**Hand-over note: regional social services, sheltered workshops**

The authority is tendering a framework for about 100 machines a year. Its workshops print pens, markers and specimen tubes for public offices. They need a semi-automatic bench-top screen printer for round parts, loaded by one seated person.

- **Parts:** 148 mm long, 9 to 30 mm across. Print all the way round, up to 60 mm along the part.
- **Screens:** they keep their stock, with frames of 20 x 20 mm tube, 300 mm wide, up to 1.5 kg.
- **Printing:** squeegee pressure 120 N, drag up to 130 N, speed up to 650 mm/s.
- **Output:** 200 parts an hour, with at least 90 mm of hand room above the part while loading.
- **Work table:** carries 100 N. Allow 50 N from a hand on any stop or panel.
- **Bench place:** 1,100 mm wide and 650 mm deep, including everything that moves. Two people and a trolley bring it in: 60 kg at most.
- **Supply:** a 230 V, 50 Hz socket, 200 W at most, and air at 6 bar.
- **Safety:** each workshop fits its own guard and wires it to our stop input. After a stop or a power cut nothing may drop, and no blade may stay pressed.
- **Later:** flat sheets with images up to 280 mm long. The extra holders would be a separate order, but the machine must already have the stroke.

Tender points go to price. To win we need a works cost of about 5,500 euros.

We saw, mill, turn, weld and assemble ourselves. Our suppliers do sand, die and investment casting, forging, extrusion, sheet work, plastic and rubber moulding, printed plastics, grinding, heat treatment, plating, painting and circuit boards.

# The design

**A still blade and a rolling part**

On a round part the squeegee has to stay over the crest while the screen travels and rolls the part beneath it. A 30 mm part needs 94 mm of screen travel for a full turn. I give the screen 160 mm, which leaves 33 mm at each end to start and stop. I could drive the part by a gear instead, but then each diameter needs its own gear. Free rollers take the whole range, and the mesh turns the part.

Flat work wants the opposite: the screen stands still and the blades travel. A 280 mm image fits in a head stroke of 390 mm. A second motor would be the obvious way to get both motions. The cost aim rules it out, so one belt drive does both jobs. The head runs on a rail on top of the beam, and the beam itself runs on a second rail behind it. With a 5 mm pin locking the head to the lift carriage, the belt pulls the beam and screen along. With the pin drawn and the beam locked by a cone-pointed knob, the same belt moves the head. The pin enters a reamed steel catch.

The beam is 820 mm wide over its covers and sweeps 980 mm. In an 1,100 mm place that leaves 60 mm at each side, so a post at each end is out. I use one column behind the work, 162 mm wide, with its lift drive inside the base housing beneath it. The front and both sides stay open to the operator.

**What the overhang does to the guides**

As drawn, the squeegee works about 260 mm in front of the lift rails. Its 120 N upward reaction makes 31 N m, which blocks 84 mm apart take as 187 N each. A drag of 130 N makes 34 N m across rails 70 mm apart, or 243 N a block. Size 15 blocks are rated at 11.4 kN, so wear won't decide their life. Straight seats matter more, so the column is an extrusion with milled rail seats and shoulders, dowelled to base and cap.

The beam, in the same 6063, has slots for the screen hangers and a chamber for the returning belt. Both extrusions carry 0.5 mm of stock on their rail seats.

**Lift and stroke drives**

An air cylinder would be cheap for the lift, but it holds no taught height and sinks when vented. I take a 16 x 5 ball screw, driven 2:1 by a 0.22 N m servo motor. That gives 0.22 x 2 x 2π / 0.005 = 553 N before losses, and I rate it at 470 N. The carriage and a screen weigh about 190 N. A spring-applied 0.5 N m brake sits on the screw itself, so once set it holds the load even if the belt has broken. The load needs 190 x 0.005 / 2π = 0.15 N m.

The stroke motor gives 2.1 N m at 400 rpm. On a 20-tooth T5 pulley, 100 mm a turn, that is 132 N and 667 mm/s. Peak force is 143 N.

**Two blades from one air actuator**

The squeegee and the flood blade must never be down together. Two cylinders would need valves that guarantee it. One 3 N m rotary actuator with a rocker does it by shape: two links hang 25 mm from its axis, so one blade rises as the other falls. The force is 3 / 0.025 = 120 N. A swing of 30 degrees each way gives 25 mm of travel. The squeegee is set to land before the end of the swing, so air pressure sets its force. The 5/3 valve vents both sides in its centre position.

Each slider runs on one 9 mm miniature rail with two blocks. A clamped post sets the blade height, and a 15 x 25 mm arm carries the blade forward. At 108 mm from the post, 120 N bends the arm by 0.04 mm.

**Materials and processes at a hundred a year**

The base is sand-cast A356 with 8 mm walls, 2 degrees of draft and raised pads, so only the rim, pads and bearing seat are milled. Iron with the same walls weighs 2.7 times as much and would use up most of the mass margin. A steel work plate, ground to 9.6 mm, covers the service hatch. Over that 260 mm opening, 100 N at the centre bends it by about 0.005 mm.

Most flat parts are laser-cut from steel or aluminium. Blocks in 6061 are sawn or milled from bar. Pins, axle and spacer are turned. The terminal's case and cradle are printed in PA12, because a mould spread over a hundred sets a year works against the price. Motors, guides, screw, brake, valve, knobs and power supply are bought.

The roller fixture has three bent stands on one bar. Two carry the part, and the third's roller arms can be swung up where a part needs them. Both end stops reach 111 mm above the bar, while a 9 mm part crests at 113 mm, so the screen clears them.

**Leads, assembly and service**

A cable chain with a 45 mm bend radius follows the lift. Slack loops beyond it take the beam's travel, and two 4 mm air tubes arch over to the head. Power supply and control board lie on a tray under the base. With the work plate off, every plug on the board can be reached through the hatch.

The screw bearings go into the base first. The column follows, complete with rails, saddle and screw, then brake, motor and belt, then the cap. The tray closes the base. Carriage and screen slide come next, then the beam, built on the bench with its motor and idler. The head follows with the stroke belt, then the screen holders, air parts and terminal, and the work plate and fixture go on last. A hex key through the cap winds the lift by hand against its brake.

**Against the brief**

- Parts and print: met. Travel is 160 mm for a 94 mm turn, and the squeegee is 76 mm long for a 60 mm print. The rollers leave 64 mm free for the wet print, with the blades slid 14 mm forward of where they are drawn. The end stop adjusts only a little, so much shorter parts need a longer stop screw.
- Screens: met. The clamp rails leave 309 mm between their webs for the 300 mm width and open for the 20 mm frame.
- Pressure: to be tested. At 6 bar it comes to 128 N with the squeegee landing 21 degrees past level, which leaves only 8 N for friction and the regulator's pressure drop. If they take more, the actuator must be a size larger.
- Speed and drag: missed in combination. At 130 N drag only 13 N is left to accelerate roughly 12 kg, so the screen reaches about 270 mm/s in its 33 mm run-up. With light drag, 650 mm/s needs about 77 N, besides what the motor's own inertia takes. A rolling part should drag little; to be tested. For both at once the stroke motor must pull at least 130 + 77 = 207 N, plus its own inertia's share; its size, its current within the 200 W and whether the 10 mm belt and its clamp bear that pull have to be worked out, and it will cost more.
- Output: machine time is about 5.4 s of the 18 s available, with 2.6 s for lifting, 1.9 s for two slow strokes and the rest for blade changes. The operator's share is to be tested.
- Hand room: met, 100 mm against 90 over a 30 mm part. Seated loading isn't shown: that part crests 225 mm above the bench, whose height we have to ask for.
- Table load: met, 100 N bends the plate by about 0.005 mm. Hand load: to be tested. The front stop sees about 20 MPa and the rear rod about 110 MPa, but the rod's M6 stud holds only if it is well tightened, and the spanner flats for that aren't in the model yet. A pull at the top of the terminal puts about 500 N across each of its bracket's two screws on the column, whose grip has to be worked out.
- Bench place: met, 980 of 1,100 mm wide in motion and about 560 of 650 mm deep, from the arm knobs to the rear cable loop.
- Mass: met at about 50 kg of 60.
- Supply: 24 V x 7 A = 168 W after the power supply. To keep within 200 W it must be at least 84% efficient. The mains figure is to be tested. Air at 6 bar: open, like the squeegee pressure.
- Stop: the brake sets and the actuator vents. The complete circuit with a guard is to be tested.
- Flat work: the stroke is there, but the present side holders allow the head only 85 mm each way. The longer image needs the later holders; to be tested with them.
- Works cost: not costed. Parts and hours have to be priced against the 5,500 euros before we tender. The single stroke motor and the printed terminal serve it.

Three weak spots stay open. Full drag twists the squeegee's small slider rail with about 21 N m when the blades are slid forward, which has to be checked against the blocks' moment rating; beyond it, the rail must be wider. The hand clamp on the blade post has little margin at full drag, so I have to work out its hold and, if need be, fit a larger lever. The descending carriage can press with about 240 N, and 15 N more with a screen in it, so the guard is necessary and must keep hands from under it. The stop input therefore leaves our works open, with an unwired plug on each of its two sockets, so that no motor runs until a guard is wired in. A lead that bridged them would let the motors run without one. The model that follows still has the weaker stroke motor, and I won't release it until that is changed.

design.py (build123d, millimetres) builds the pieces and their assembly, and ends with product, the parts list, where each made piece names the folder of its shop programs. Its other words: bodies: what moves as one, the first standing still; joins: how the copies of a body hold; joints: a tree, each at 0 in the pose drawn; stops: copies that meet at the end of a range; loops: pins that close a linkage; couples: gears, screws, belts and cables; cables: drawn only; order: each copy with the way it comes from, and how far; show: about six seconds of the product at work; slings: cloth or cord fast to two bodies; carries: the load of its use; yearly: how many are made in a year; spec: the ratings, loads, sizes and flows of such a product; drives: what moves each axis; tools: tool points with their payload. Part 1 of 5:

FILE: design.py
"""Bench-top screen printer with one column and a pneumatic head, set up for round work.

x runs to the right along the beam, y to the rear from the column's front face, z up from the bench.
Base and column are drawn about the bench; carriage, beam and head about the beam's centre line.
"""
from collections import defaultdict, namedtuple
from contextlib import contextmanager
from functools import cache
from math import acos, asin, atan2, cos, degrees, hypot, pi, radians, sin, sqrt, tan

from build123d import *


RIGHT, LEFT, BACK, FRONT, UP, DOWN = (1, 0, 0), (-1, 0, 0), (0, 1, 0), (0, -1, 0), (0, 0, 1), (0, 0, -1)
ORIGIN = (0, 0, 0)
ON_END = (Align.CENTER, Align.CENTER, Align.MIN)
CUT = Mode.SUBTRACT


def pair(half, centre=0):
    return (centre - half, centre + half)


def row(count, pitch, centre=0):
    return [centre + (i - (count - 1) / 2) * pitch for i in range(count)]


def grid(xs, ys, zs):
    """Every point of the given coordinates; each is a number or several."""
    xs, ys, zs = ([v] if isinstance(v, (int, float)) else v for v in (xs, ys, zs))
    return [(x, y, z) for x in xs for y in ys for z in zs]


def polar(radius, angle, centre=(0, 0)):
    return (centre[0] + radius * cos(radians(angle)), centre[1] + radius * sin(radians(angle)))


def shifted(points, way, distance):
    return [tuple(p + w * distance for p, w in zip(point, way)) for point in points]


# ---------------------------------------------------------------- standard sizes, by thread
PITCH = {3: 0.5, 4: 0.7, 5: 0.8, 6: 1, 8: 1.25, 10: 1.5}
CLEARANCE = {3: 3.4, 4: 4.5, 5: 5.5, 6: 6.6, 8: 9}
COUNTERBORE = {3: 6.5, 4: 8, 5: 9.5, 6: 11, 8: 15}
CAP_HEAD = {3: (5.5, 2.5), 4: (7, 3), 5: (8.5, 4), 6: (10, 5), 8: (13, 6)}  # ISO 4762: head, key
BUTTON_HEAD = {3: (5.7, 2), 4: (7.6, 2.5), 5: (9.5, 3), 6: (10.5, 4)}  # ISO 7380: head, key
SUNK_HEAD = 2.24  # ISO 10642: head over thread
TAPPING_HEAD = {2.2: (4.2, 1.8), 2.9: (5.5, 2.4)}
LEAD_IN = 0.4  # chamfer at the mouth of a fit
RUNNING, PRESS = 0.03, 0.02  # play of a reamed running fit; how much a dowel's or a bearing's seat is undersize
DRILL_POINT = 0.3  # height of a 118 degree point over its diameter

Guide = namedtuple("Guide", "width height waist pitch screw head sink top gap block length steel along across deep")
GUIDE_15 = Guide(15, 15, 11, 60, 4, 7.5, 5.3, 28, 4.3, 34, 61.4, 39.4, 26, 26, 5)
MINI_15 = Guide(15, 10, 12.6, 40, 3, 6, 4.5, 16, 4, 32, 42.1, 26.7, 20, 25, 4)
MINI_15_LONG = MINI_15._replace(length=58.8, steel=43.4, along=25)
MINI_9 = Guide(9, 6.5, 7.4, 20, 3, 6, 3.5, 10, 2, 20, 39.9, 29.9, 16, 15, 3)
Belt = namedtuple("Belt", "pitch width back land depth tip root")
T5 = Belt(5, 10, 0.5, 0.5, 1.2, 1.8, 2.6)
HTD3 = Belt(3, 9, 0.8, 0.4, 1.2, 1.1, 1.8)
Pulley = namedtuple("Pulley", "belt teeth bore face flange rim hub hub_length screw")
STROKE_PULLEY = Pulley(T5, 20, 8, 12, 36, 1.5, 23, 6, 4)
MOTOR_PULLEY = Pulley(HTD3, 20, 6, 10.3, 23, 1.2, 14, 7.5, 3)
SCREW_PULLEY = Pulley(HTD3, 40, 10, 10.3, 0, 1.2, 28, 7.5, 5)  # no flanges: the endless belt is hooked on the motor's pulley and slid on to it
FLAT = 0.5  # on each shaft, under its pulley's set screw
Bearing = namedtuple("Bearing", "bore ring outside width")
B_7001, B_6000, B_688 = Bearing(12, 17.1, 28, 8), Bearing(10, 15.1, 26, 8), Bearing(8, 10.6, 16, 5)
BUFFER_D, BUFFER_H, BUFFER_STUD = 15, 15, 6  # struck end on, 57 N/mm each; every rail runs on past its buffers
SEAT_STOCK, RAIL_SHOULDER = 0.5, 2.5  # the extrusions' rail seats are milled, each with a shoulder that the rail is pushed against
SWITCH_L, SWITCH_GAP = 45, 1.2  # M8 proximity switches

# ---------------------------------------------------------------- base
DRAFT, WALL, EDGE_R, ROOT_R, STOCK = 2, 8, 4, 3, 2.5  # wall and inner radius
FOOT_H, TRAY_T = 15, 2
RIM_Z, DECK_Z, HOUSING_Z = FOOT_H + TRAY_T, 68, 119
BASE_X, BASE_FRONT, DECK_FRONT, HOUSING_FRONT, BASE_BACK = 180, -380, -364, -7, 128
BULGE_X, BULGE_Y = 192, pair(45, 60)
BOSS_X, FRONT_BOSS_Y, MID_BOSS_Y, REAR_BOSS_Y = 148, -332, pair(10, -63), 88
HATCH_X, HATCH_Y, HATCH_R = 130, (-322, -62), 12  # with the work plate off, it bares the board, its plugs and the supply
SLAB_X, SLAB_Y, SLAB_Z = 84, 59, 100  # seat of the lift drive under the column
SEAT_X, SEAT_Y, SEAT_R = 78, (7, 54), 10.5
FEET = grid(pair(160), (-358, 108), FOOT_H)
TRAY_SCREWS = grid(pair(160), sum(MID_BOSS_Y) / 2, FOOT_H)
PLATE_STOCK, GRIND = 10, 0.2  # the work plate is ground flat on both faces
PLATE_X, PLATE_Y, PLATE_Z = 166, (-356, -36), (70, 70 + PLATE_STOCK - 2 * GRIND)
PLATE_SCREWS = grid(pair(157), (-343, -64), PLATE_Z[1])
PANEL_X, PANEL_Y, PANEL_TOP = 177, (-327, -77), 57  # the tray's upturned socket panel
INLET_Y, INLET_Z, SOCKET_Y, SOCKET_Z, PLUG_L, SLEEVE_L = -106, 39, (-180, -230, -272, -310), 36, 46, 20
INLET_CUT = (47.5, 27.5)  # cut-out for an IEC 60320 C14 inlet with switch and fuse; masked from the powder, so that its snaps meet 2 mm
INTERFACE_Z, INTERFACE_SIZE, INTERFACE_T = 45, (60, 54), 3
INTERFACE_SCREWS = grid(pair(24), pair(20), INTERFACE_T)
DSUB_AT = grid(0, (-13, 5), INTERFACE_T)
DSUB_PITCH = 25  # D-sub shell size E
SUPPLY_AT, SUPPLY_SIZE = (10, -110), (159, 97, 30)
SUPPLY_SCREWS = grid(pair(58.5), pair(38.5), 0)
CONTROL_AT, CONTROL_SIZE, STANDOFF_H, BOARD_T = (20, -252), (170, 120), 6, 1.6
CONTROL_SCREWS = grid((-80, 0, 80), pair(55), BOARD_T)
VENTS = [(0, -33), (-80, 85)]  # behind the power supply and under the rear housing
EARTH_STUD, BASE_EARTH, TAG_T, EARTH_NUT_H = (125, -160, FOOT_H), (-62, 28, SLAB_Z), 0.8, 3.2
GLANDS = [*grid((-48, -22), 84, HOUSING_Z), (47.5, 104, HOUSING_Z)]  # for the upper lift switch, the valve and the lower lift switch
REAR_GLAND_X, REAR_GLAND_Z = 132, 75  # for the terminal
CONTROL_PORTS = {  # the control board's connectors
    "supply": (32, 52), "terminal": (66, 46), "inputs": (68, 34), "outputs": (68, 20),
    "stop out": (70, 6), "stop in": (70, -9), "foot switch": (70, -24), "turntable": (70, -39),
    "stroke motor": (-68, 42), "stroke switch": (-76, 28), "slide switch": (-76, 20), "lift motor": (-68, 6), "head switch": (-76, -8),
    "brake": (-76, -17), "valve": (-76, -26), "top switch": (-76, -35), "bottom switch": (-76, -44)}
MOTOR_PEGS = [p for x, y in (CONTROL_PORTS["stroke motor"], CONTROL_PORTS["lift motor"]) for p in grid(x - 6.4, pair(4.2, y), 0)]  # Mini-Fit Jr

# ---------------------------------------------------------------- column and lift
COLUMN_X, COLUMN_D, COLUMN_BEVEL, COLUMN_Z, CAP_H, CAP_EDGE_R = 81, 56, 14, (120, 606), 34, 3
OPENING_X, OPENING_Y, WEB_Y = 55.5, 48, 49  # the rails' seats stand proud of the web
COLUMN_PORTS = [(s * x, y) for s in (-1, 1) for x, y in ((68, 14), (66, 42))]
COLUMN_DOWELS, DOWEL_IN = [(x, 5.5) for x in pair(61)], 8  # put both bearings of the screw in line with the rails
RELEASE_D, RELEASE_KEY = 12, 5  # a hex key through the cap winds the lift up by hand against its brake, 0.7 N m
BEAM_Z = 471
LIFT = (-235, 8)
LIFT_RAIL_X, LIFT_BLOCK_Z = 35, (-56, 28)
LIFT_RAIL_L, LIFT_RAIL_Z = 436, 342
LIFT_RAIL_SCREWS = grid(pair(LIFT_RAIL_X), OPENING_Y, row(8, GUIDE_15.pitch, LIFT_RAIL_Z))
LIFT_BUFFER_Y, BUFFER_POST_L = 22.5, 40  # four buffers stand on the base, two hang from the cap
LOWER_BUFFERS, BUFFER_POSTS = grid((*pair(45), *pair(25)), LIFT_BUFFER_Y, COLUMN_Z[0]), grid(pair(45), LIFT_BUFFER_Y, COLUMN_Z[1])
LIFT_SWITCHES = [(x, OPENING_Y - GUIDE_15.gap + SWITCH_GAP, z) for x, z in ((-47.5, 521), (47.5, 166))]  # each sees a block some 5 before the buffers
SCREW_Y, SCREW_D, SCREW_LEAD, SCREW_FOOT_Z = 27, 16, 5, 20
SHOULDER_Z, TOP_BEARING_Z = SLAB_Z + 2 * B_7001.width, COLUMN_Z[1] + 2
RETAINER_T, RETAINER_HOLE, SPACER_H, THIN_NUT_H = 3, 23, 6, 6
RETAINER_SCREWS = grid(pair(16), pair(12, SCREW_Y), SLAB_Z)
PILLAR_L, DRIVE_PLATE_T = 50, 6
DRIVE_Z = SLAB_Z - PILLAR_L
PILLARS = grid(pair(45), (15, 44), DRIVE_Z)
BRAKE_H, BRAKE_HUB_Z = 24, DRIVE_Z + 2.5
BRAKE_SCREWS = [(*polar(20, a), 0) for a in (90, 210, 330)]
LIFT_BELT_TEETH, LIFT_BELT_SPAN, LIFT_BELT_ANGLE, LIFT_BELT_Z = 100, 104.56, 30, 35
LIFT_MOTOR_AT = polar(LIFT_BELT_SPAN, LIFT_BELT_ANGLE, (0, SCREW_Y))
LIFT_MOTOR_SCREWS = [(*polar(20, a), 0) for a in (45, 135, 225, 315)]
BELLOWS_X, BELLOWS_Y = 54.5, (1, 13)

# ---------------------------------------------------------------- carriage, about the beam's centre line
SADDLE_X, SADDLE_Y, SADDLE_Z = 54, (-8, OPENING_Y - GUIDE_15.top), (-75, 47)
SADDLE_SLOT_Y, SADDLE_SLOT_Z = 5, (-31, -3)
HORN_Y, HORN_T = (14, 31), 12  # the saddle's horns reach round the lift blocks to the buffers
HORN_Z = (COLUMN_Z[0] + BUFFER_H - BEAM_Z - LIFT[0], COLUMN_Z[1] - BUFFER_POST_L - BUFFER_H - BEAM_Z - LIFT[1])
NUT_BRACKET_Z = (-14, SADDLE_SLOT_Z[1])
NUT_SCREWS = [(*polar(19, a, (0, SCREW_Y)), NUT_BRACKET_Z[0]) for a in (45, 135, 225, 315)]
NUT_BRACKET_SCREWS = grid(pair(28), SADDLE_Y[0], sum(NUT_BRACKET_Z) / 2)
LIFT_BLOCK_SCREWS = [p for x in pair(LIFT_RAIL_X) for z in LIFT_BLOCK_Z
                     for p in grid(pair(GUIDE_15.across / 2, x), SADDLE_Y[0], pair(GUIDE_15.along / 2, z))]
CARRIAGE_X, CARRIAGE_Y, CARRIAGE_Z, CARRIAGE_ARCH = 122, (-18, SADDLE_Y[0]), (-151, 49), (55, -74)
CARRIAGE_SCREWS = grid(pair(LIFT_RAIL_X), CARRIAGE_Y[0], LIFT_BLOCK_Z)
SPARE_HOLES = {5: [(-102, -100), (95, -119)], 6.6: [(-96, -121)], 3.4: [(-116, -125), (-116, -145)]}  # for the flat-work kit's rear screen clamp
CABLE_HOLES, CABLE_HOLE_D = grid((-94, 110), CARRIAGE_Y[0], -26), 10
CATCH_X, CATCH_H = 28, 8  # steel, let into the carriage plate's top for the head lock's pin
CATCH_SCREWS = grid(pair(22), sum(CARRIAGE_Y) / 2, CARRIAGE_Z[1])
BEAM_LOCK, BEAM_LOCK_TRAVEL = (111, CARRIAGE_Y[0], 22), 5  # for flat work its cone is screwed into a seat of the slide plate
BEAM_LOCK_STUD, BEAM_LOCK_TIP, BEAM_LOCK_SEAT = 30, 1.5, 3  # the seat is the countersink of an M3 screw
SLIDE, SLIDE_BLOCK_X, SLIDE_RAIL_L = 80, 45, 335  # the screen slide: a 120 image and 20 to run up at each end
SLIDE_BLOCK_SCREWS = [p for x in pair(SLIDE_BLOCK_X)
                      for p in grid(pair(MINI_15_LONG.along / 2, x), CARRIAGE_Y[1], pair(MINI_15_LONG.across / 2))]
SLIDE_PLATE_X, SLIDE_PLATE_Y, SLIDE_PLATE_Z = 170, (-40, CARRIAGE_Y[0] - MINI_15.top), 36
SLIDE_RAIL_SCREWS = grid(row(9, MINI_15.pitch), SLIDE_PLATE_Y[1], 0)
SLIDE_SWITCH, SLIDE_NOTCH = (-114, SLIDE_PLATE_Y[1] + SWITCH_GAP, -26), (-119, -19)  # the notch's edge is the screen's zero
SLIDE_STOP_W, SLIDE_STOP_BACK = 16, -5  # on the beam; their buffers meet the carriage plate's edges
SLIDE_STOP_X = CARRIAGE_X + SLIDE + BUFFER_H + SLIDE_STOP_W / 2
SLIDE_BUFFERS = grid(0, sum(CARRIAGE_Y) / 2, pair(12))
CHAIN_X, CHAIN_W, CHAIN_T, CHAIN_PITCH = -98, 24, 16, 20
CHAIN_R, CHAIN_TOP = 45, 642  # 8 diameters of the motor's cable
CHAIN_Y, CHAIN_LOOP_Z = (14, 14 + 2 * CHAIN_R), CHAIN_TOP - CHAIN_T // 2 - CHAIN_R
CHAIN_FOOT_SCREWS = grid(pair(6, CHAIN_X), CHAIN_Y[1] - 18, HOUSING_Z)
GROMMET_D = 16  # under the chain's foot
CHAIN_END_Z, CHAIN_PIN_Z = (66, 86), 91
CHAIN_END_SCREWS = grid(pair(6, CHAIN_X), 0, sum(CHAIN_END_Z) / 2)
CHAIN_BRACKET_SCREWS = grid(CHAIN_X, CHAIN_Y[0] - CHAIN_T / 2, (26, 41))

# ---------------------------------------------------------------- beam and stroke
BEAM_X, BEAM_Y, BEAM_H, COVER_L, COVER_T = 310, (-60, -20), 100, 100, 1.5
CORE_Y, CHANNEL_Z, TRACK_Z, BELT_WAY_Z = SLIDE_PLATE_Y[0], 37, 43, -40
Slot = namedtuple("Slot", "neck lip width depth")
SLOT_8, SLOT_6, SLOT_Z = Slot(8, 4.5, 16.3, 12.2), Slot(6.2, 3, 12, 9.2), 29  # slots 8 and 6 for sliding nuts
BEAM_SCREWS = grid(pair(102), BEAM_Y[0], pair(SLOT_Z))
SLIDE_STOP_SCREWS = grid(0, SLIDE_STOP_BACK, pair(SLOT_Z))
STROKE, HEAD_BLOCK_X, HEAD_RAIL_Y, HEAD_RAIL_L = (-220, 170), 34.5, -38, 550
HEAD_RAIL_X = sum(STROKE) / 2
HEAD_RAIL_SCREWS = grid(row(14, MINI_15.pitch, HEAD_RAIL_X), HEAD_RAIL_Y, TRACK_Z)
LIP_T, HEAD_STOP_SIZE = 3, (32, 18, 15)  # the head's stops lie in the belt's way, against its rear lip
HEAD_STOP_AXIS = (BEAM_Y[1] - LIP_T - HEAD_STOP_SIZE[1] / 2, BELT_WAY_Z - 1 - HEAD_STOP_SIZE[2] / 2)
HEAD_STOP_SCREWS = grid((15, 26), 0, 3.5)
PULLEY_X, PULLEY_Z, BELT_Y = 360, -29, -50
PULLEY_R = STROKE_PULLEY.teeth * T5.pitch / (2 * pi)
BELT_Z = PULLEY_Z - PULLEY_R  # pitch line of the lower run
END_PLATE_X, END_PLATE_Y, END_PLATE_Z = (255, BEAM_X + COVER_L - COVER_T), (CORE_Y, -30), BEAM_H / 2 - COVER_T
END_SCREWS = grid((270, 298), END_PLATE_Y[1], pair(SLOT_Z))  # of the right end; the left is its mirror image
COVER_SCREWS = grid((325, 395), sum(END_PLATE_Y) / 2, -BEAM_H / 2)
MOTOR_RECESS, TENSION, TENSION_X = 4.5, 3, 400
STROKE_MOTOR_SCREWS = [(*polar(16, a), 0) for a in (45, 135, 225, 315)]
IDLER_W, AXLE_COLLAR, AXLE_COLLAR_D, AXLE_SHANK_D, AXLE_WASHER_T = 15, 2.5, 24, 12, 4
STROKE_MOTOR_L = 141
SENSOR_X, SENSOR_Y, SENSOR_BLOCK_Z, SENSOR_Z, SENSOR_SINK = (244, 272), (-78, BEAM_Y[0]), (-23, 45), 26, 10.5
SENSOR_SCREW = (sum(SENSOR_X) / 2, SENSOR_Y[0], 0)  # the switch feels the head's magnet at 15, which is 5 before the buffer
CLIP_AT, CLIP_EYE = (262, -26, TRACK_Z), 9  # holds the switch's cable

# ---------------------------------------------------------------- head
HEAD_SEAT, REBATE_Z = TRACK_Z + MINI_15.top, BEAM_H / 2 + 1  # the head plate lies in a rebate of the saddle, which squares it to the rail
HEAD_X, HEAD_Y, HEAD_Z = 64, (-74, -62), (-63, REBATE_Z + 5)
HEAD_TOP, HEAD_BACK = HEAD_SEAT + 8, -21
HEAD_BLOCK_SCREWS = [p for x in pair(HEAD_BLOCK_X)
                     for p in grid(pair(MINI_15_LONG.along / 2, x), pair(MINI_15_LONG.across / 2, HEAD_RAIL_Y), HEAD_TOP)]
HEAD_PLATE_SCREWS = grid((*pair(40), *pair(12)), sum(HEAD_Y) / 2, HEAD_TOP)
HEAD_LOCK, HEAD_LOCK_TRAVEL, HEAD_LOCK_D = (0, sum(CARRIAGE_Y) / 2, HEAD_TOP), 5, 5
MAGNET_AT, MAGNET_D, MAGNET_H = (HEAD_X, sum(HEAD_Y) / 2, SENSOR_Z), 6, 3
BELT_BAR_X, BELT_BAR_Z, BELT_BAR_BACK = 28, (-61, BELT_Z + T5.land), -25
HEAD_STOP_X = (STROKE[0] - BELT_BAR_X - BUFFER_H, STROKE[1] + BELT_BAR_X + BUFFER_H)
HEAD_SWITCH = (-88, BELT_BAR_BACK + SWITCH_GAP, -56.5)  # on the carriage; it sees the belt bar 60 left of the middle, inside the holders
CARRIAGE_SWITCHES = [(x, CARRIAGE_Y[1], z) for x, _, z in (SLIDE_SWITCH, HEAD_SWITCH)]
BELT_BAR_SCREWS = grid(pair(14), HEAD_Y[0], -56.5)
BELT_JAW_T, BELT_JAW_SCREWS = 3.8, grid(pair(18), -39, BELT_BAR_Z[0])
CHEEK_D, CHEEK_W, MID_CHEEK_W, CHEEK_Z, CHEEK_DOWEL = 25, 25, 20, (HEAD_Z[0] + HEAD_TOP) / 2, 42
CHEEK_X = (-HEAD_X + CHEEK_W / 2, 0, HEAD_X - CHEEK_W / 2)
ACTUATOR_X, ACTUATOR_Y, ACTUATOR_Z = 37, (-72, -28), (86, 136)
ACTUATOR_SCREWS = grid(pair(28), (-64, -37), ACTUATOR_Z[1])
ACTUATOR_PORTS = grid(pair(15), -48, ACTUATOR_Z[1])
ROCKER_Z, ROCKER_Y, CRANK, ROCKER_TILT, ROCKER_SWING = 108, (-81, -73), 25, 9, 30
KEYWAY_W, KEY_L, KEY_FLOOR, KEYWAY_TO = 3, 10, 3.2, 6.4  # DIN 6885 for a 10 mm shaft
LINK_L, LINK_W, LINK_T, LINK_Y = 45, 15, 2.5, -81.2
SLIDER_RAIL_L, SLIDER_RAIL_Z = 120, -2
SLIDER_RAIL_SCREWS = grid(pair(CRANK), HEAD_Y[0], row(6, MINI_9.pitch, SLIDER_RAIL_Z))
# Slider, post and blade arm are drawn about the lower pin of their link.
SLIDER_W, SLIDER_Y, SLIDER_Z, SLIDER_BLOCK_Z = 25, (-99, HEAD_Y[0] - MINI_9.top), (-112, 10), (-38, -92)
SLIDER_SCREWS = [p for z in SLIDER_BLOCK_Z for p in grid(pair(MINI_9.across / 2), SLIDER_Y[0], pair(MINI_9.along / 2, z))]
POST_Y, POST_Z, POST_TRAVEL, LEVER_Z = (-114, SLIDER_Y[0]), (-127, SLIDER_Z[1]), (-30, 2), -48
TONGUE_W, TONGUE_H, TONGUE_Z, TONGUE_PLAY = 8, 2, (-98, -8), 0.05  # in a groove of the post, it takes the blade's drag
PIN_SCREW = (0, sum(SLIDER_Y) / 2, SLIDER_Z[1])  # locks the link's pin
BLADE_ARM_W, BLADE_ARM_H, BLADE_ARM_TIP = 15, 25, -322
BLADE_ARM_Z = POST_Z[0] + BLADE_ARM_H / 2
BLADE_ARM_SCREWS = grid(0, POST_Y[1], pair(6, BLADE_ARM_Z))
# Riders and blades are drawn about the middle of the rider's channel, which opens toward +x.
RIDER_Y, RIDER_L, RIDER_X, RIDER_Z, RIDER_KNOB_Y = -222, 56, (-13.5, BLADE_ARM_W / 2 + 0.05), (-21, 23.5), 20
RIDER_SCREWS = grid(RIDER_X[1], pair(10), (-16.8, 18))
LEVEL, LEVEL_SCREW = 2, (0, -RIDER_L / 2, 18.5)  # degrees that the squeegee's two knobs tilt it each way; the screw that locks the front one
HOLDER_T, SQUEEGEE_L, HOLDER_Z, SQUEEGEE_TIP = 10, 76, (-51.5, 28.5), -63.5
STRIP_H, STRIP_T, STRIP_SQUEEZE, JAW_T = 35, 5, 0.2, 3  # squeegee rubber 35 x 5
HOLDER_FACE = RIDER_X[1] + HOLDER_T
JAW_SCREWS = grid(HOLDER_FACE, row(3, 26), -32.5)
CARRIER_T, CARRIER_BOTTOM, FLOOD_T, FLOOD_L, FLOOD_Z = 6, -40, 1.5, 66, (-71.5, -44, -25)
FLOOD_SCREWS = grid(RIDER_X[1], pair(18), -32.5)
WING_L, WING_ANGLE, WING_R = 12, 50, 4

# ---------------------------------------------------------------- screen holders; the left mirrors the right
HANGER_X, HANGER_SIZE, HANGER_Z, HANGER_SINK = 212, 30, (-167, 41), 6.2
HANGER_PLATE_X, HANGER_PLATE_T, HANGER_PLATE_Z, HANGER_BOLT_X = (-35, 15), 10, (-85, 42), -24
HANGER_Y = BEAM_Y[0] - HANGER_PLATE_T - HANGER_SIZE / 2
PIVOT_Z, PIVOT_D, TRIM_THREAD, TILT_SCREW_Z = -125, 12, 10, -95
PIVOT_BUSH_D, PIVOT_BUSH_L, THRUST_T = 14, 25, 1  # dry bushes for the pins, acetal washers beside the trim wheel
# Arm, lug and clamp rail are drawn about the pivot, in the arm's middle plane.
ARM_X, ARM_SIZE, ARM_Y, TRIM = 171, 25, (-275, 19), 5
HANGER_GAP = HANGER_X - ARM_X - (HANGER_SIZE + ARM_SIZE) / 2
LUG_T, LUG_X, LUG_TOP, LUG_WINDOW = 12, 50, 38, (-2.5, 20)
LUG_SCREWS = grid(0, ARM_Y[1] + LUG_T, pair(6.5))
FOLD = degrees(acos(HANGER_SIZE / 2 / hypot(ARM_Y[1], ARM_SIZE / 2)) - atan2(ARM_SIZE / 2, ARM_Y[1]))
TRIM_NUT_Y, LOCK_BLOCK_Y, RUNNER_L, RUNNER_H, RUNNER_W = -244, -127, 28, 12, ARM_SIZE - 0.5
TRIM_NUT_SCREWS, LOCK_BLOCK_SCREWS = (0, 8), pair(8)
SPINDLE_D, SPINDLE_GROOVE = 8, 6  # journal, and its groove's distance from the arm's tip
SPINDLE_JOURNAL = TRIM_NUT_Y - RUNNER_L / 2 - TRIM - ARM_Y[0] - 0.5
CLAMP_RAIL_Y, CLAMP_RAIL_W, CLAMP_RAIL_H, CLAMP_RAIL_T = (-251, -79), 30, 50, 4
CLAMP_X, CLAMP_Y, BUSH_H, BUSH_FLATS = -31, (-231, -98), 8, 14  # for a screen frame of 20 x 20 tube
BUSH_THREAD, BUSH_PITCH, BUSH_STUD, BUSH_RELIEF = 10, 0.75, CLAMP_RAIL_T + 0.5, 1.3
CLAMP_STUD, CLAMP_GAP, PAD_H = 42, 5, 8
WHEEL_D, WHEEL_T, YOKE_T, YOKE_W, YOKE_SCREW_Z = 36, 10, 18, 20, 23

# ---------------------------------------------------------------- roller fixture, about the top of its bar
FIXTURE_X, BAR_W, BAR_T, BAR_Y = -10, 20, 8, (-314, -122)
BAR_SCREWS, CENTRING = grid(0, (-245, -132), 0), 2  # its cross slots bring the work's crest under the squeegee's edge
STAND_Y, STAND_W, STAND_H, STAND_T, STAND_FOOT = (-268, -196, -161), 70, 72, 4, 27
STAND_SCREWS = grid(pair(5.5), -19, 0)
ROLLER_PIVOT, ROLLER_ARM, ROLLER_ARM_T, ROLLER_CLAMP, ROLLER_SPREAD = (12, 40), 59, 6, 22, (0, 0, 34)
ROLLER_D, ROLLER_W, PEN_D, PEN_Y = 22, 8, 11, (-296, -148)
PEN_Z = ROLLER_PIVOT[1] + ROLLER_ARM + sqrt(((ROLLER_D + PEN_D) / 2) ** 2 - ROLLER_PIVOT[0] ** 2)
STOP_H = 111  # both stops end under the crest of an 8 mm pen, so that the screen passes over them
STOP_POST_Y, STOP_PLATE_W, STOP_PLATE_T, STOP_PIN_Z = (-308, PEN_Y[0]), 40, 6, 107
STOP_HOLES = grid(0, STOP_POST_Y[0], row(4, 18, 35))
STOP_SCREWS = STOP_HOLES[1:3]
REAR_STOP_D, REAR_STOP_STUD, REAR_STOP_RELIEF = 8, BAR_T - 0.5, 1.5

# ---------------------------------------------------------------- air
AIR_PLATE_X, AIR_PLATE_Z, AIR_PLATE_T = (-74, 24), (610, 711), 3
AIR_PLATE_SCREWS = grid((-50, 10), COLUMN_D, 622)
REGULATOR_AT, REGULATOR_W, REGULATOR_D = (-38, COLUMN_D + AIR_PLATE_T, 698), 64, 32
REGULATOR_SCREWS = grid(pair(26), 0, pair(5))
VALVE_AT, VALVE_T, VALVE_H, VALVE_OUTLET, VALVE_COIL = (12, COLUMN_D, 515), 18, 27, 9.5, 65  # upright on the column's back
VALVE_SCREWS = grid(pair(8), 0, -9)
G18, G18_PITCH, SLIDE_VALVE_L = 9.728, 0.907, 36  # G1/8 ports

# ---------------------------------------------------------------- terminal, about the middle of its face
TERMINAL_AT, TERMINAL_LEAN = (139, 37, 618), 7
TERMINAL_W, TERMINAL_H, TERMINAL_D, SEAM, SHELL = 100, 196, 34, 12, 2.5
SHELL_SCREWS = grid(pair(41), pair(89), -SEAM)
FOIL_SIZE, FOIL_Y, FOIL_T = (85, 166), 3, 0.3
KEY, KEY_PITCH, KEYPAD_Y = 18, 25, -16.5
KEYS = [(x, y) for y in reversed(row(4, KEY_PITCH, KEYPAD_Y)) for x in row(3, KEY_PITCH)]
EMBOSS, PANE_SIZE, PANE_T = 0.6, (72, 23), 0.5  # the foil is unbroken over its keys, and bonded all round to the display's pane
KEYPAD_SIZE, KEYPAD_Z, TACT_H, KEY_TRAVEL = (88, 112), -11.6, 12, 0.25
CASE_PLAY = 0.3  # behind the printed wall, so that it doesn't press on the display
KEYPAD_SCREWS = grid(pair(40), row(3, 51, KEYPAD_Y), KEYPAD_Z)
DISPLAY_Y, DISPLAY_VIEW, DISPLAY_Z = 64, (64.5, 16), -SHELL - CASE_PLAY - 7.6  # 1602 display module
DISPLAY_SCREWS = grid(pair(37.5), pair(15.5, DISPLAY_Y), DISPLAY_Z)
KEYPAD_PORTS = {"cable": (12, 36), "display": (-14, 36)}
TERMINAL_GLAND = (0, TERMINAL_H / 2, -22)
CRADLE_WALL, CRADLE_BACK, BRACKET_T = 3, 4, 4
CRADLE_SCREWS = grid(0, (-30, -75), -TERMINAL_D)
BRACKET_SCREWS = grid(COLUMN_X, 28, (480, 502))  # on the column


def facing(point, out, across=None):
    """The place at a point, with its z axis pointing out."""
    across = across or (BACK if abs(out[0]) > 0.9 else RIGHT)
    return Plane(origin=point, x_dir=across, z_dir=out).location


def lean(z):
    """How far a drafted wall of the base has drawn in at this height."""
    return (z - RIM_Z) * tan(radians(DRAFT))


def seen_in(frame, point):
    """A point given in a frame, in the coordinates that the frame stands in."""
    return tuple((frame * Pos(point)).position)


AT_BEAM = Pos(0, 0, BEAM_Z)
AT_FIXTURE = Pos(FIXTURE_X, 0, PLATE_Z[1] + BAR_T)
AT_TERMINAL = Pos(TERMINAL_AT) * Rot(90 - TERMINAL_LEAN, 0, 0)
AT_VALVE = Pos(VALVE_AT) * Rot(0, 90, 0)
AT_HEAD_STOPS = [Pos(x, *HEAD_STOP_AXIS) * Rot(0, 0, angle) for x, angle in zip(HEAD_STOP_X, (180, 0))]
HEAD_STOP_HOLES = [(x, BEAM_Y[1], z) for at in AT_HEAD_STOPS for x, _, z in (seen_in(at, p) for p in HEAD_STOP_SCREWS)]
BULGE_NORMAL = (cos(radians(DRAFT)), 0, sin(radians(DRAFT)))
REAR_NORMAL = (0, cos(radians(DRAFT)), sin(radians(DRAFT)))
REAR_GLAND = (REAR_GLAND_X, BASE_BACK - lean(REAR_GLAND_Z), REAR_GLAND_Z)
AT_INTERFACE = facing((BULGE_X - lean(INTERFACE_Z), sum(BULGE_Y) / 2, INTERFACE_Z), BULGE_NORMAL)


# ================================================================ features
def front(y):
    """Sketch plane x, z; it extrudes toward the front."""
    return Plane.XZ.offset(-y)


def block(xs, ys, zs, mode=Mode.ADD):
    with Locations((min(xs), min(ys), min(zs))):
        Box(abs(xs[1] - xs[0]), abs(ys[1] - ys[0]), abs(zs[1] - zs[0]), align=Align.MIN, mode=mode)


def patch(us, vs, radius=0, mode=Mode.ADD):
    """A rectangle of a sketch, between its edges."""
    size = (abs(us[1] - us[0]), abs(vs[1] - vs[0]))
    with Locations((sum(us) / 2, sum(vs) / 2)):
        RectangleRounded(*size, radius, mode=mode) if radius else Rectangle(*size, mode=mode)


def outline(corners, mode=Mode.ADD):
    """A polygon of a sketch, taken anticlockwise."""
    area = sum(a[0] * b[1] - b[0] * a[1] for a, b in zip(corners, [*corners[1:], corners[0]]))
    Polygon(*(corners if area > 0 else corners[::-1]), align=None, mode=mode)


def symmetric(half):
    """The corners of a polygon, from those of its right half."""
    return [*half, *[(-u, v) for u, v in reversed(half) if u]]


def turn(profile, mode=Mode.ADD):
    """Revolves a profile of radii and heights about z."""
    with BuildSketch(Plane.XZ) as section:
        outline(profile)
    revolve(section.sketch, Axis.Z, mode=mode)


def hexagon(flats, zs, mode=Mode.ADD):
    with BuildSketch(Plane.XY.offset(zs[0])) as section:
        RegularPolygon(flats / 2, 6, major_radius=False)
    extrude(section.sketch, amount=zs[1] - zs[0], mode=mode)


def flutes(d, zs, count, size):
    """Finger grooves round a knob."""
    with Locations((0, 0, zs[0])), PolarLocations(d / 2 + size / 4, count):
        Cylinder(size / 2, zs[1] - zs[0], align=ON_END, mode=CUT)


def rods(points, way, d, length, mode=Mode.ADD):
    with Locations(*[facing(point, way) for point in points]):
        Cylinder(d / 2, length, align=ON_END, mode=mode)


def disc(d, zs, mode=Mode.ADD):
    rods([(0, 0, min(zs))], UP, d, abs(zs[1] - zs[0]), mode)


def cones(points, way, d, d_end, length):
    with Locations(*[facing(point, way) for point in points]):
        Cone(d / 2, d_end / 2, length, align=ON_END, mode=CUT)


def drill(points, way, d, depth, blind=False):
    rods(points, way, d, depth, CUT)
    if blind:
        cones(shifted(points, way, depth), way, d, 0, d * DRILL_POINT)


def tap(points, way, d, depth, blind=False):
    drill(points, way, d, depth)
    if blind:
        drill(points, way, round(d - PITCH[d], 1), depth + 3 * PITCH[d], blind=True)


def ream(points, way, d, depth, blind=False):
    drill(points, way, d, depth, blind)
    cones(points, way, d + 2 * LEAD_IN, d, LEAD_IN)


def counterbore(points, way, thread, sink, depth):
    drill(points, way, CLEARANCE[thread], depth)
    drill(points, way, COUNTERBORE[thread], sink)


def countersink(points, way, thread, depth):
    drill(points, way, CLEARANCE[thread], depth)
    cones(points, way, SUNK_HEAD * thread, thread, (SUNK_HEAD - 1) * thread / 2)


def flange(root, outward, toward, width, thickness, leg, angle=90):
    """Bends a sheet on from the middle of its edge (root, on the inside face), at a radius of one thickness."""
    plane = Plane(origin=root, x_dir=outward, z_dir=Vector(outward).cross(Vector(toward)))
    inner, outer = ([polar(r, a - 90, (0, thickness)) for a in (0, angle / 2, angle)] for r in (thickness, 2 * thickness))
    with BuildSketch(plane) as section:
        with BuildLine():
            ThreePointArc(*outer)
            Polyline(outer[2], polar(leg, angle, outer[2]), polar(leg, angle, inner[2]), inner[2])
            ThreePointArc(*reversed(inner))
            Line(inner[0], outer[0])
        make_face()
    extrude(section.sketch, amount=width / 2, both=True)


# ================================================================ base
def base_plan(inset, z, ys, bulge=False, bosses=()):
    """Corners of a room of the base at a height, the walls set in by so much."""
    x = BASE_X - inset - lean(z)
    right = [(x, ys[0]), *[p for y0, y1 in bosses for p in ((x, y0), (BOSS_X, y0), (BOSS_X, y1), (x, y1))], (x, ys[1])]
    right = [p for p in right if right.count(p) == 1]
    left = [(-u, v) for u, v in reversed(right)]
    if bulge:
        y0, y1 = BULGE_Y[0] + inset, min(BULGE_Y[1], bosses[-1][0]) if bosses else BULGE_Y[1]
        out = x + BULGE_X - BASE_X
        right = [right[0], (x, y0), (out, y0), (out, y1), *([(x, y1)] if not bosses else []), *right[2 if bosses else 1:]]
    return right + left


def front_slope(inset):
    """Cuts the sloping front, set in by so much."""
    run = (DECK_FRONT - BASE_FRONT) / (DECK_Z - RIM_Z)
    with BuildSketch(Plane.YZ) as wedge:
        outline([(BASE_FRONT + inset + run * (z - RIM_Z), z) for z in (0, HOUSING_Z)] + [(2 * BASE_FRONT, HOUSING_Z), (2 * BASE_FRONT, 0)])
    extrude(wedge.sketch, amount=2 * BASE_X, both=True, mode=CUT)


def make_base_hollow():
    """The room under deck and housing, with its bosses and slab."""
    z0, deck, roof = RIM_Z - STOCK, DECK_Z - WALL, HOUSING_Z - WALL
    nose, back = BASE_FRONT - 10, BASE_BACK - WALL - lean(z0)
    with BuildPart() as hollow:
        with BuildSketch(Plane.XY.offset(z0)):
            outline(base_plan(WALL, z0, (nose, BULGE_Y[0]), bosses=[(nose, FRONT_BOSS_Y), MID_BOSS_Y]))
        extrude(amount=deck - z0, taper=DRAFT)
        front_slope(WALL)
        with BuildSketch(Plane.XY.offset(z0)):
            outline(base_plan(WALL, z0, (HOUSING_FRONT + WALL + lean(z0) - lean(DECK_Z), back), True, [(REAR_BOSS_Y, back)]))
        extrude(amount=roof - z0, taper=DRAFT)
        with BuildSketch(Plane.XY.offset(SLAB_Z - STOCK)):
            patch(pair(SLAB_X), (HOUSING_FRONT, SLAB_Y))
        extrude(amount=roof - SLAB_Z + 2 * STOCK, taper=-DRAFT, mode=CUT)
        fillet([edge for edge in hollow.edges() if edge.bounding_box().max.Z > z0 + 1], ROOT_R)
    return hollow.part


def make_base_outside():
    z0 = RIM_Z - STOCK
    with BuildPart() as outside:
        with BuildSketch(Plane.XY.offset(z0)):
            outline(base_plan(0, z0, (BASE_FRONT - 10, BULGE_Y[0] - WALL)))
        extrude(amount=DECK_Z - z0, taper=DRAFT)
        front_slope(0)
        with BuildSketch(Plane.XY.offset(z0)):
            outline(base_plan(0, z0, (HOUSING_FRONT + lean(z0) - lean(DECK_Z), BASE_BACK - lean(z0)), True))
        extrude(amount=HOUSING_Z - z0, taper=DRAFT)
        fillet([edge for edge in outside.edges() if edge.bounding_box().max.Z > z0 + 1], EDGE_R)
        with BuildSketch(Plane.XY.offset(DECK_Z)):  # pad under the work plate; it keeps ink out of the hatch
            patch(pair(PLATE_X), PLATE_Y, 7)
        extrude(amount=PLATE_Z[0] + STOCK - DECK_Z, taper=45)
        with BuildSketch(Plane.XY.offset(HOUSING_Z)):  # pad under the column
            patch(pair(COLUMN_X + 1), (-1, COLUMN_D + 1), 4.5)
        extrude(amount=COLUMN_Z[0] + STOCK - HOUSING_Z, taper=45)
    return outside.part


def make_base_casting():
    """The base as cast, with stock on its rim, pads and slab."""
    with BuildPart() as casting:
        add(make_base_outside())
        add(make_base_hollow(), mode=CUT)
        with BuildSketch(Plane.YZ.offset(BASE_X - 2 * WALL)):  # gateways for the socket panel and the interface
            for (y0, y1), top in (((PANEL_Y[0] - 2, PANEL_Y[1] + 2), PANEL_TOP + 1), (pair(18, sum(BULGE_Y) / 2), DECK_Z - WALL)):
                outline([(y0 - lean(top), 0), (y1 + lean(top), 0), (y1, top), (y0, top)])
        extrude(amount=4 * WALL, mode=CUT)
        with BuildSketch(Plane.XY.offset(DECK_Z - WALL - 1)):
            patch(pair(HATCH_X), HATCH_Y, HATCH_R)
        extrude(amount=2 * WALL, taper=DRAFT, mode=CUT)
    return casting.part


def make_base():
    with BuildPart() as base:
        add(make_base_casting())
        everywhere = (pair(2 * BASE_X), pair(2 * BASE_FRONT))
        block(*everywhere, (0, RIM_Z), CUT)
        block(*everywhere, (COLUMN_Z[0], 2 * HOUSING_Z), CUT)
        block(everywhere[0], PLATE_Y, (PLATE_Z[0], HOUSING_Z), CUT)
        with BuildSketch(Plane.XY.offset(SLAB_Z)):
            patch(pair(SEAT_X), SEAT_Y, SEAT_R)
        extrude(amount=-2 * STOCK, mode=CUT)
        ream([(0, SCREW_Y, SLAB_Z)], UP, B_7001.outside, SHOULDER_Z - SLAB_Z)  # seat of two 7001 bearings
        slab = COLUMN_Z[0] - SLAB_Z
        drill([(0, SCREW_Y, SLAB_Z)], UP, RETAINER_HOLE, slab)
        tap([*RETAINER_SCREWS, BASE_EARTH], UP, 4, 10.5, blind=True)
        tap(shifted(PILLARS, UP, PILLAR_L), UP, 6, slab)
        drill([(x, y, SLAB_Z) for x, y in COLUMN_PORTS], UP, CLEARANCE[8], slab)
        ream([(x, y, COLUMN_Z[0]) for x, y in COLUMN_DOWELS], DOWN, 5 + RUNNING, DOWEL_IN + 2, blind=True)
        tap(LOWER_BUFFERS, DOWN, 4, BUFFER_STUD + 1.5, blind=True)
        tap(shifted(FEET, UP, TRAY_T), UP, 8, 20, blind=True)
        tap(shifted(TRAY_SCREWS, UP, TRAY_T), UP, 4, 10, blind=True)
        tap([(x, y, PLATE_Z[0]) for x, y, _ in PLATE_SCREWS], DOWN, 6, 12, blind=True)
        tap(GLANDS, DOWN, 12, WALL)  # M12 x 1.5
        tap([REAR_GLAND], tuple(-v for v in REAR_NORMAL), 12, WALL + 0.5)  # M12 x 1.5
        tap(CHAIN_FOOT_SCREWS, DOWN, 4, WALL)
        drill([(CHAIN_X, CHAIN_Y[1], HOUSING_Z)], DOWN, GROMMET_D, WALL)
        tap([seen_in(AT_INTERFACE, (x, y, 0)) for x, y, _ in INTERFACE_SCREWS], tuple(-v for v in BULGE_NORMAL), 4, WALL + 0.5)
    return base.part


def make_tray():
    """Closes the base from below and carries the electrics."""
    bend = PANEL_X - 2 * TRAY_T
    with BuildPart() as tray:
        with BuildSketch(Plane.XY.offset(FOOT_H)) as blank:
            patch(pair(BASE_X - 1), (BASE_FRONT + 1, BASE_BACK - 1), 4)
            patch((0, BULGE_X - 1), (BULGE_Y[0] + 1, BULGE_Y[1] - 1), 4)
            patch((bend, BULGE_X), PANEL_Y, mode=CUT)
            for y in (PANEL_Y[0] - 1.25, PANEL_Y[1] + 1.25):  # bend reliefs
                with Locations((bend + 8, y)):
                    SlotOverall(22, 2.5, mode=CUT)
            with Locations(*[p for x, y in VENTS for p in grid(row(9, 12, x), y, 0)]):
                SlotOverall(50, 4, rotation=90, mode=CUT)
        extrude(amount=TRAY_T)
        flange((bend, sum(PANEL_Y) / 2, RIM_Z), RIGHT, UP, PANEL_Y[1] - PANEL_Y[0], TRAY_T, PANEL_TOP - RIM_Z - TRAY_T)
        drill(FEET, UP, CLEARANCE[8], TRAY_T)
        drill(TRAY_SCREWS, UP, CLEARANCE[4], TRAY_T)
        drill([(SUPPLY_AT[0] + x, SUPPLY_AT[1] + y, FOOT_H) for x, y, _ in SUPPLY_SCREWS], UP, CLEARANCE[3], TRAY_T)
        drill([(CONTROL_AT[0] + x, CONTROL_AT[1] + y, FOOT_H) for x, y, _ in CONTROL_SCREWS], UP, 4.2, TRAY_T)
        drill([EARTH_STUD], UP, 4, TRAY_T)
        drill(grid(PANEL_X, SOCKET_Y, SOCKET_Z), LEFT, 16.2, TRAY_T)  # GX16 sockets
        block(pair(TRAY_T, PANEL_X), pair(INLET_CUT[0] / 2, INLET_Y), pair(INLET_CUT[1] / 2, INLET_Z), CUT)
    return tray.part


def make_work_plate():
    thickness = PLATE_Z[1] - PLATE_Z[0]
    with BuildPart() as plate:
        with BuildSketch(Plane.XY.offset(PLATE_Z[0])):
            patch(pair(PLATE_X), PLATE_Y, 3)
        extrude(amount=thickness)
        countersink(PLATE_SCREWS, DOWN, 6, thickness)
        tap([(FIXTURE_X, y, PLATE_Z[1]) for _, y, _ in BAR_SCREWS], DOWN, 6, thickness)
    return plate.part


def make_interface_plate():
    with BuildPart() as plate:
        with BuildSketch():
            RectangleRounded(*INTERFACE_SIZE, 2)
            with Locations(*[(x, y) for x, y, _ in DSUB_AT]):
                RectangleRounded(19.4, 11, 2, mode=CUT)
        extrude(amount=INTERFACE_T)
        drill(INTERFACE_SCREWS, DOWN, CLEARANCE[4], INTERFACE_T)
        tap([p for _, y, z in DSUB_AT for p in grid(pair(DSUB_PITCH / 2), y, z)], DOWN, 3, INTERFACE_T)
    return plate.part


def make_control_board():
    with BuildPart() as board:
        with BuildSketch():
            Rectangle(*CONTROL_SIZE)
        extrude(amount=BOARD_T)
        drill(CONTROL_SCREWS, DOWN, 3.2, BOARD_T)
        rods(MOTOR_PEGS, UP, 3, BOARD_T, CUT)
    return board.part


# ================================================================ column and lift drive
def column_section(stock=0):
    """stock: what the extrusion has on the rails' seats and shoulders."""
    inner, outer = pair(GUIDE_15.width / 2, LIFT_RAIL_X)
    seat = [(inner - 3, WEB_Y), (inner - 3, OPENING_Y - RAIL_SHOULDER), (inner + stock, OPENING_Y - RAIL_SHOULDER), (inner + stock, OPENING_Y - stock),
            (outer + 0.5, OPENING_Y - stock), (outer + 0.5, WEB_Y)]
    with BuildSketch() as section:
        outline(symmetric([*seat, (OPENING_X, WEB_Y), (OPENING_X, 0), (COLUMN_X, 0), (COLUMN_X, COLUMN_D - COLUMN_BEVEL),
                           (COLUMN_X - COLUMN_BEVEL, COLUMN_D)]))
        fillet([v for v in section.vertices() if abs(v.X) >= OPENING_X], 1.5)
        for side in (-1, 1):
            patch((side * (OPENING_X + 5), side * (COLUMN_X - 5)), pair(6.5, 28), 2, CUT)
            with Locations((side * COLUMN_X, 7.5)):
                Circle(1.5, mode=CUT)
        with Locations(*COLUMN_PORTS):
            Circle(6.8 / 2, mode=CUT)
    return section.sketch


def make_column():
    web = COLUMN_D - WEB_Y
    with BuildPart() as column:
        extrude(Plane.XY.offset(COLUMN_Z[0]) * column_section(), amount=COLUMN_Z[1] - COLUMN_Z[0])
        for z, way in zip(COLUMN_Z, (UP, DOWN)):
            tap([(x, y, z) for x, y in COLUMN_PORTS], way, 8, 22)
            ream([(x, y, z) for x, y in COLUMN_DOWELS], way, 5 - PRESS, DOWEL_IN + 1, blind=True)
        tap(LIFT_RAIL_SCREWS, BACK, 4, COLUMN_D - OPENING_Y)
        tap([(x, WEB_Y, z) for x, _, z in LIFT_SWITCHES], BACK, 8, web)  # M8 x 1
        tap([seen_in(AT_VALVE, p) for p in VALVE_SCREWS], FRONT, 3, web)
        tap(BRACKET_SCREWS, LEFT, 4, 5)
    return column.part


def make_column_cap():
    top = COLUMN_Z[1] + CAP_H
    with BuildPart() as cap:
        with BuildSketch(Plane.XY.offset(COLUMN_Z[1])) as plan:
            outline(symmetric([(COLUMN_X + 1, -1), (COLUMN_X + 1, COLUMN_D - COLUMN_BEVEL), (COLUMN_X + 1 - COLUMN_BEVEL, COLUMN_D)]))
            fillet(plan.vertices(), 4)
        extrude(amount=CAP_H)
        fillet(cap.edges().group_by(Axis.Z)[-1], CAP_EDGE_R)
        counterbore([(x, y, top) for x, y in COLUMN_PORTS], DOWN, 8, 14, CAP_H)
        ream([(0, SCREW_Y, COLUMN_Z[1])], UP, B_6000.outside, 15)  # the 6000 bearing floats here
        drill([(0, SCREW_Y, top)], DOWN, RELEASE_D, CAP_H)
        ream([(x, y, COLUMN_Z[1]) for x, y in COLUMN_DOWELS], UP, 5 + RUNNING, DOWEL_IN + 2, blind=True)
        tap(BUFFER_POSTS, UP, 4, 9.5, blind=True)
        tap(AIR_PLATE_SCREWS, FRONT, 5, 10.5, blind=True)
    return cap.part


def make_bearing_plate():
    """Clamps the outer rings of the screw's fixed bearings."""
    with BuildPart() as plate:
        with BuildSketch(Plane.XY.offset(SLAB_Z)):
            patch(pair(23), pair(18.5, SCREW_Y), 5)
        extrude(amount=-RETAINER_T)
        drill([(0, SCREW_Y, SLAB_Z)], DOWN, RETAINER_HOLE, RETAINER_T)
        drill(RETAINER_SCREWS, DOWN, CLEARANCE[4], RETAINER_T)
    return plate.part


def make_bearing_spacer():
    """Lies between the inner rings and the lock nut."""
    bore, outside, c = B_7001.bore / 2 + 0.05, 17 / 2, 0.3
    with BuildPart() as spacer:
        turn([(bore + c, 0), (outside - c, 0), (outside, c), (outside, SPACER_H - c), (outside - c, SPACER_H), (bore + c, SPACER_H),
              (bore, SPACER_H - c), (bore, c)])
    return spacer.part


def make_drive_plate():
    """Carries brake and lift motor; the motor's slots tighten the belt."""
    mx, my = LIFT_MOTOR_AT
    with BuildPart() as plate:
        with BuildSketch(Plane.XY.offset(DRIVE_Z)) as blank:
            outline([(-57, 4), (60, 4), (mx + 32, my - 20), (mx + 32, my + 32), (mx - 28, my + 32), (18, 56), (-57, 56)])
            fillet(blank.vertices(), 8)
            with Locations(LIFT_MOTOR_AT):
                SlotCenterToCenter(2, 25.4, rotation=LIFT_BELT_ANGLE, mode=CUT)
                with Locations(*LIFT_MOTOR_SCREWS):
                    SlotCenterToCenter(2, CLEARANCE[4], rotation=LIFT_BELT_ANGLE, mode=CUT)
        extrude(amount=-DRIVE_PLATE_T)
        drill([(0, SCREW_Y, DRIVE_Z)], DOWN, 16, DRIVE_PLATE_T)
        tap([(x, SCREW_Y + y, DRIVE_Z) for x, y, _ in BRAKE_SCREWS], DOWN, 3, DRIVE_PLATE_T)
        countersink(shifted(PILLARS, DOWN, DRIVE_PLATE_T), UP, 6, DRIVE_PLATE_T)
    return plate.part


def make_saddle():
    """Joins the four lift blocks and the ball nut to the carriage plate."""
    depth = SADDLE_Y[1] - SADDLE_Y[0]
    with BuildPart() as saddle:
        block(pair(SADDLE_X), SADDLE_Y, SADDLE_Z)
        block(pair(SADDLE_X), (HORN_Y[0], SADDLE_Y[1]), HORN_Z)
        for end, side in zip(HORN_Z, (1, -1)):
            block(pair(SADDLE_X), HORN_Y, (end, end + side * HORN_T))
        block(pair(SADDLE_X), (SADDLE_SLOT_Y, SADDLE_Y[1]), SADDLE_SLOT_Z, CUT)
        block(pair(15), (SCREW_Y - 16, HORN_Y[1]), HORN_Z, CUT)
        counterbore(LIFT_BLOCK_SCREWS, BACK, 4, 7.5, depth)
        counterbore(NUT_BRACKET_SCREWS, BACK, 5, 5.5, depth)
        tap(shifted(CARRIAGE_SCREWS, BACK, CARRIAGE_Y[1] - CARRIAGE_Y[0]), BACK, 6, 12, blind=True)
    return saddle.part

def make_nut_bracket():
    """Rests on the ball nut's flange."""
    thickness, wing = NUT_BRACKET_Z[1] - NUT_BRACKET_Z[0], 14
    with BuildPart() as bracket:
        with BuildSketch(Plane.XY.offset(NUT_BRACKET_Z[0])) as plan:
            outline(symmetric([(36, SADDLE_SLOT_Y), (36, SADDLE_SLOT_Y + wing), (20, SADDLE_SLOT_Y + wing), (20, OPENING_Y - 2)]))
            fillet(plan.vertices().filter_by(lambda v: abs(v.X) == 20), 4.5)
        extrude(amount=thickness)
        ream([(0, SCREW_Y, NUT_BRACKET_Z[0])], UP, 28, thickness)  # body of a 16 x 5 ball nut
        tap(NUT_SCREWS, UP, 5, thickness)
        tap([(x, SADDLE_SLOT_Y, z) for x, _, z in NUT_BRACKET_SCREWS], BACK, 5, wing)
    return bracket.part


def make_carriage_plate():
    thickness = CARRIAGE_Y[1] - CARRIAGE_Y[0]
    (half, arch), (bottom, top) = CARRIAGE_ARCH, CARRIAGE_Z
    with BuildPart() as plate:
        with BuildSketch(front(CARRIAGE_Y[1])) as blank:
            outline(symmetric([(half, arch), (half, bottom), (CARRIAGE_X, bottom), (CARRIAGE_X, top)]))
            fillet(blank.vertices().filter_by(lambda v: v.Y == arch), 6)
            patch(pair(CATCH_X + 1.5), pair(CATCH_H, top), 1, CUT)
        extrude(amount=thickness)
        countersink(CARRIAGE_SCREWS, BACK, 6, thickness)
        counterbore(SLIDE_BLOCK_SCREWS, FRONT, 3, 5.5, thickness)
        tap([(x, CARRIAGE_Y[0], z) for x, _, z in CHAIN_BRACKET_SCREWS], BACK, 5, thickness)
        tap(shifted(CATCH_SCREWS, DOWN, CATCH_H), DOWN, 3, 8.5, blind=True)
        tap([BEAM_LOCK], BACK, BUSH_THREAD, thickness)
        tap(CARRIAGE_SWITCHES, FRONT, 8, thickness)  # M8 x 1
        drill(CABLE_HOLES, BACK, CABLE_HOLE_D, thickness)
        for d, places in SPARE_HOLES.items():
            drill([(x, CARRIAGE_Y[0], z) for x, z in places], BACK, d, thickness)
    return plate.part


def make_catch():
    """Its screws are tightened with the head lock's pin in its hole."""
    top = CARRIAGE_Z[1]
    with BuildPart() as catch:
        block(pair(CATCH_X), CARRIAGE_Y, (top - CATCH_H, top))
        ream([(*HEAD_LOCK[:2], top)], DOWN, HEAD_LOCK_D, CATCH_H)
        counterbore(CATCH_SCREWS, DOWN, 3, 3.5, CATCH_H)
    return catch.part


def make_chain_bracket():
    back = CHAIN_Y[0] - CHAIN_T / 2
    with BuildPart() as bracket:
        block(pair(CHAIN_W / 2, CHAIN_X), (CARRIAGE_Y[1], back), (18, CARRIAGE_Z[1] - 1))
        block(pair(CHAIN_W / 2, CHAIN_X), (0, back), (18, CHAIN_END_Z[1]))
        drill(CHAIN_BRACKET_SCREWS, FRONT, CLEARANCE[5], back - CARRIAGE_Y[1])
        countersink(CHAIN_END_SCREWS, BACK, 4, back)
    return bracket.part


def make_slide_plate():
    """Carries the screen slide's rail behind the beam."""
    thickness = SLIDE_PLATE_Y[1] - SLIDE_PLATE_Y[0]
    with BuildPart() as plate:
        with BuildSketch(front(SLIDE_PLATE_Y[1])):
            patch(pair(SLIDE_PLATE_X), pair(SLIDE_PLATE_Z), 3)
            patch((-2 * SLIDE_PLATE_X, SLIDE_NOTCH[0]), (-2 * SLIDE_PLATE_Z, SLIDE_NOTCH[1]), 2, CUT)
        extrude(amount=thickness)
        tap(SLIDE_RAIL_SCREWS, FRONT, 3, thickness)
        countersink([(BEAM_LOCK[0], SLIDE_PLATE_Y[1], BEAM_LOCK[2])], FRONT, BEAM_LOCK_SEAT, thickness)
        tap([(x, SLIDE_PLATE_Y[1], z) for x, _, z in BEAM_SCREWS], FRONT, 6, thickness)
    return plate.part


# ================================================================ beam and stroke drive
def beam_section(stock=0):
    """In y and z: three slots in front, the head's track on top (with stock, as extruded), the belt's way below, the slide's channel behind."""
    (y0, y1), h, edge = BEAM_Y, BEAM_H / 2, HEAD_RAIL_Y - MINI_15.width / 2 + stock
    with BuildSketch() as section:
        outline([(y0, -h), (y0 + 3.5, -h), (y0 + 3.5, BELT_WAY_Z), (y1 - LIP_T, BELT_WAY_Z), (y1 - LIP_T, -h), (y1, -h), (y1, -CHANNEL_Z),
                 (CORE_Y, -CHANNEL_Z), (CORE_Y, CHANNEL_Z), (y1, CHANNEL_Z), (y1, TRACK_Z + stock), (edge, TRACK_Z + stock),
                 (edge, TRACK_Z + RAIL_SHOULDER), (y0 + 5, TRACK_Z + RAIL_SHOULDER), (y0 + 5, h), (y0, h)])
        for slot, z in ((SLOT_8, -SLOT_Z), (SLOT_6, 0), (SLOT_8, SLOT_Z)):
            patch((y0, y0 + slot.lip), pair(slot.neck / 2, z), mode=CUT)
            patch((y0 + slot.lip, y0 + slot.depth), pair(slot.width / 2, z), mode=CUT)
        for z in pair(-PULLEY_Z - PULLEY_R + 0.5):  # the belt returns through the lower chamber
            patch(pair(6.5, BELT_Y), pair(4.5, z), mode=CUT)
        fillet(section.vertices().filter_by(lambda v: v.X == y0 and abs(v.Y) == h), 2.5)
        fillet(section.vertices().filter_by(lambda v: not (v.X < y0 + 2.6 and abs(v.Y) > h - 2.6 or v.X >= edge and v.Y >= TRACK_Z)), 0.6)
    return section.sketch


def make_beam():
    floor = BEAM_Y[0] + SLOT_8.depth
    with BuildPart() as beam:
        extrude(Plane.YZ * beam_section(), amount=BEAM_X, both=True)
        counterbore(BEAM_SCREWS, BACK, 6, SLOT_8.depth, CORE_Y - BEAM_Y[0])
        tap(HEAD_RAIL_SCREWS, DOWN, 3, TRACK_Z - CHANNEL_Z + 1)
        drill(HEAD_STOP_HOLES, FRONT, CLEARANCE[4], LIP_T)
        tap(grid(pair(SLIDE_STOP_X), CORE_Y, pair(SLOT_Z)), FRONT, 5, CORE_Y - floor)
        tap([(side * x, CORE_Y, z) for side in (-1, 1) for x, _, z in END_SCREWS], FRONT, 5, CORE_Y - floor)
    return beam.part


def make_slide_stop():
    """Stands in the beam's rear channel."""
    with BuildPart() as stop:
        block(pair(SLIDE_STOP_W / 2), (CORE_Y, SLIDE_STOP_BACK), pair(SLIDE_PLATE_Z))
        counterbore(SLIDE_STOP_SCREWS, FRONT, 5, 7, SLIDE_STOP_BACK - CORE_Y)
        tap(shifted(SLIDE_BUFFERS, LEFT, SLIDE_STOP_W / 2), RIGHT, 4, SLIDE_STOP_W)
    return stop.part


def make_head_stop():
    """About its buffer's seat."""
    length, width, height = HEAD_STOP_SIZE
    with BuildPart() as stop:
        block((0, length), pair(width / 2), pair(height / 2))
        tap([ORIGIN], RIGHT, 4, BUFFER_STUD + 1.5, blind=True)
        tap(shifted(HEAD_STOP_SCREWS, FRONT, width / 2), BACK, 4, width)
    return stop.part
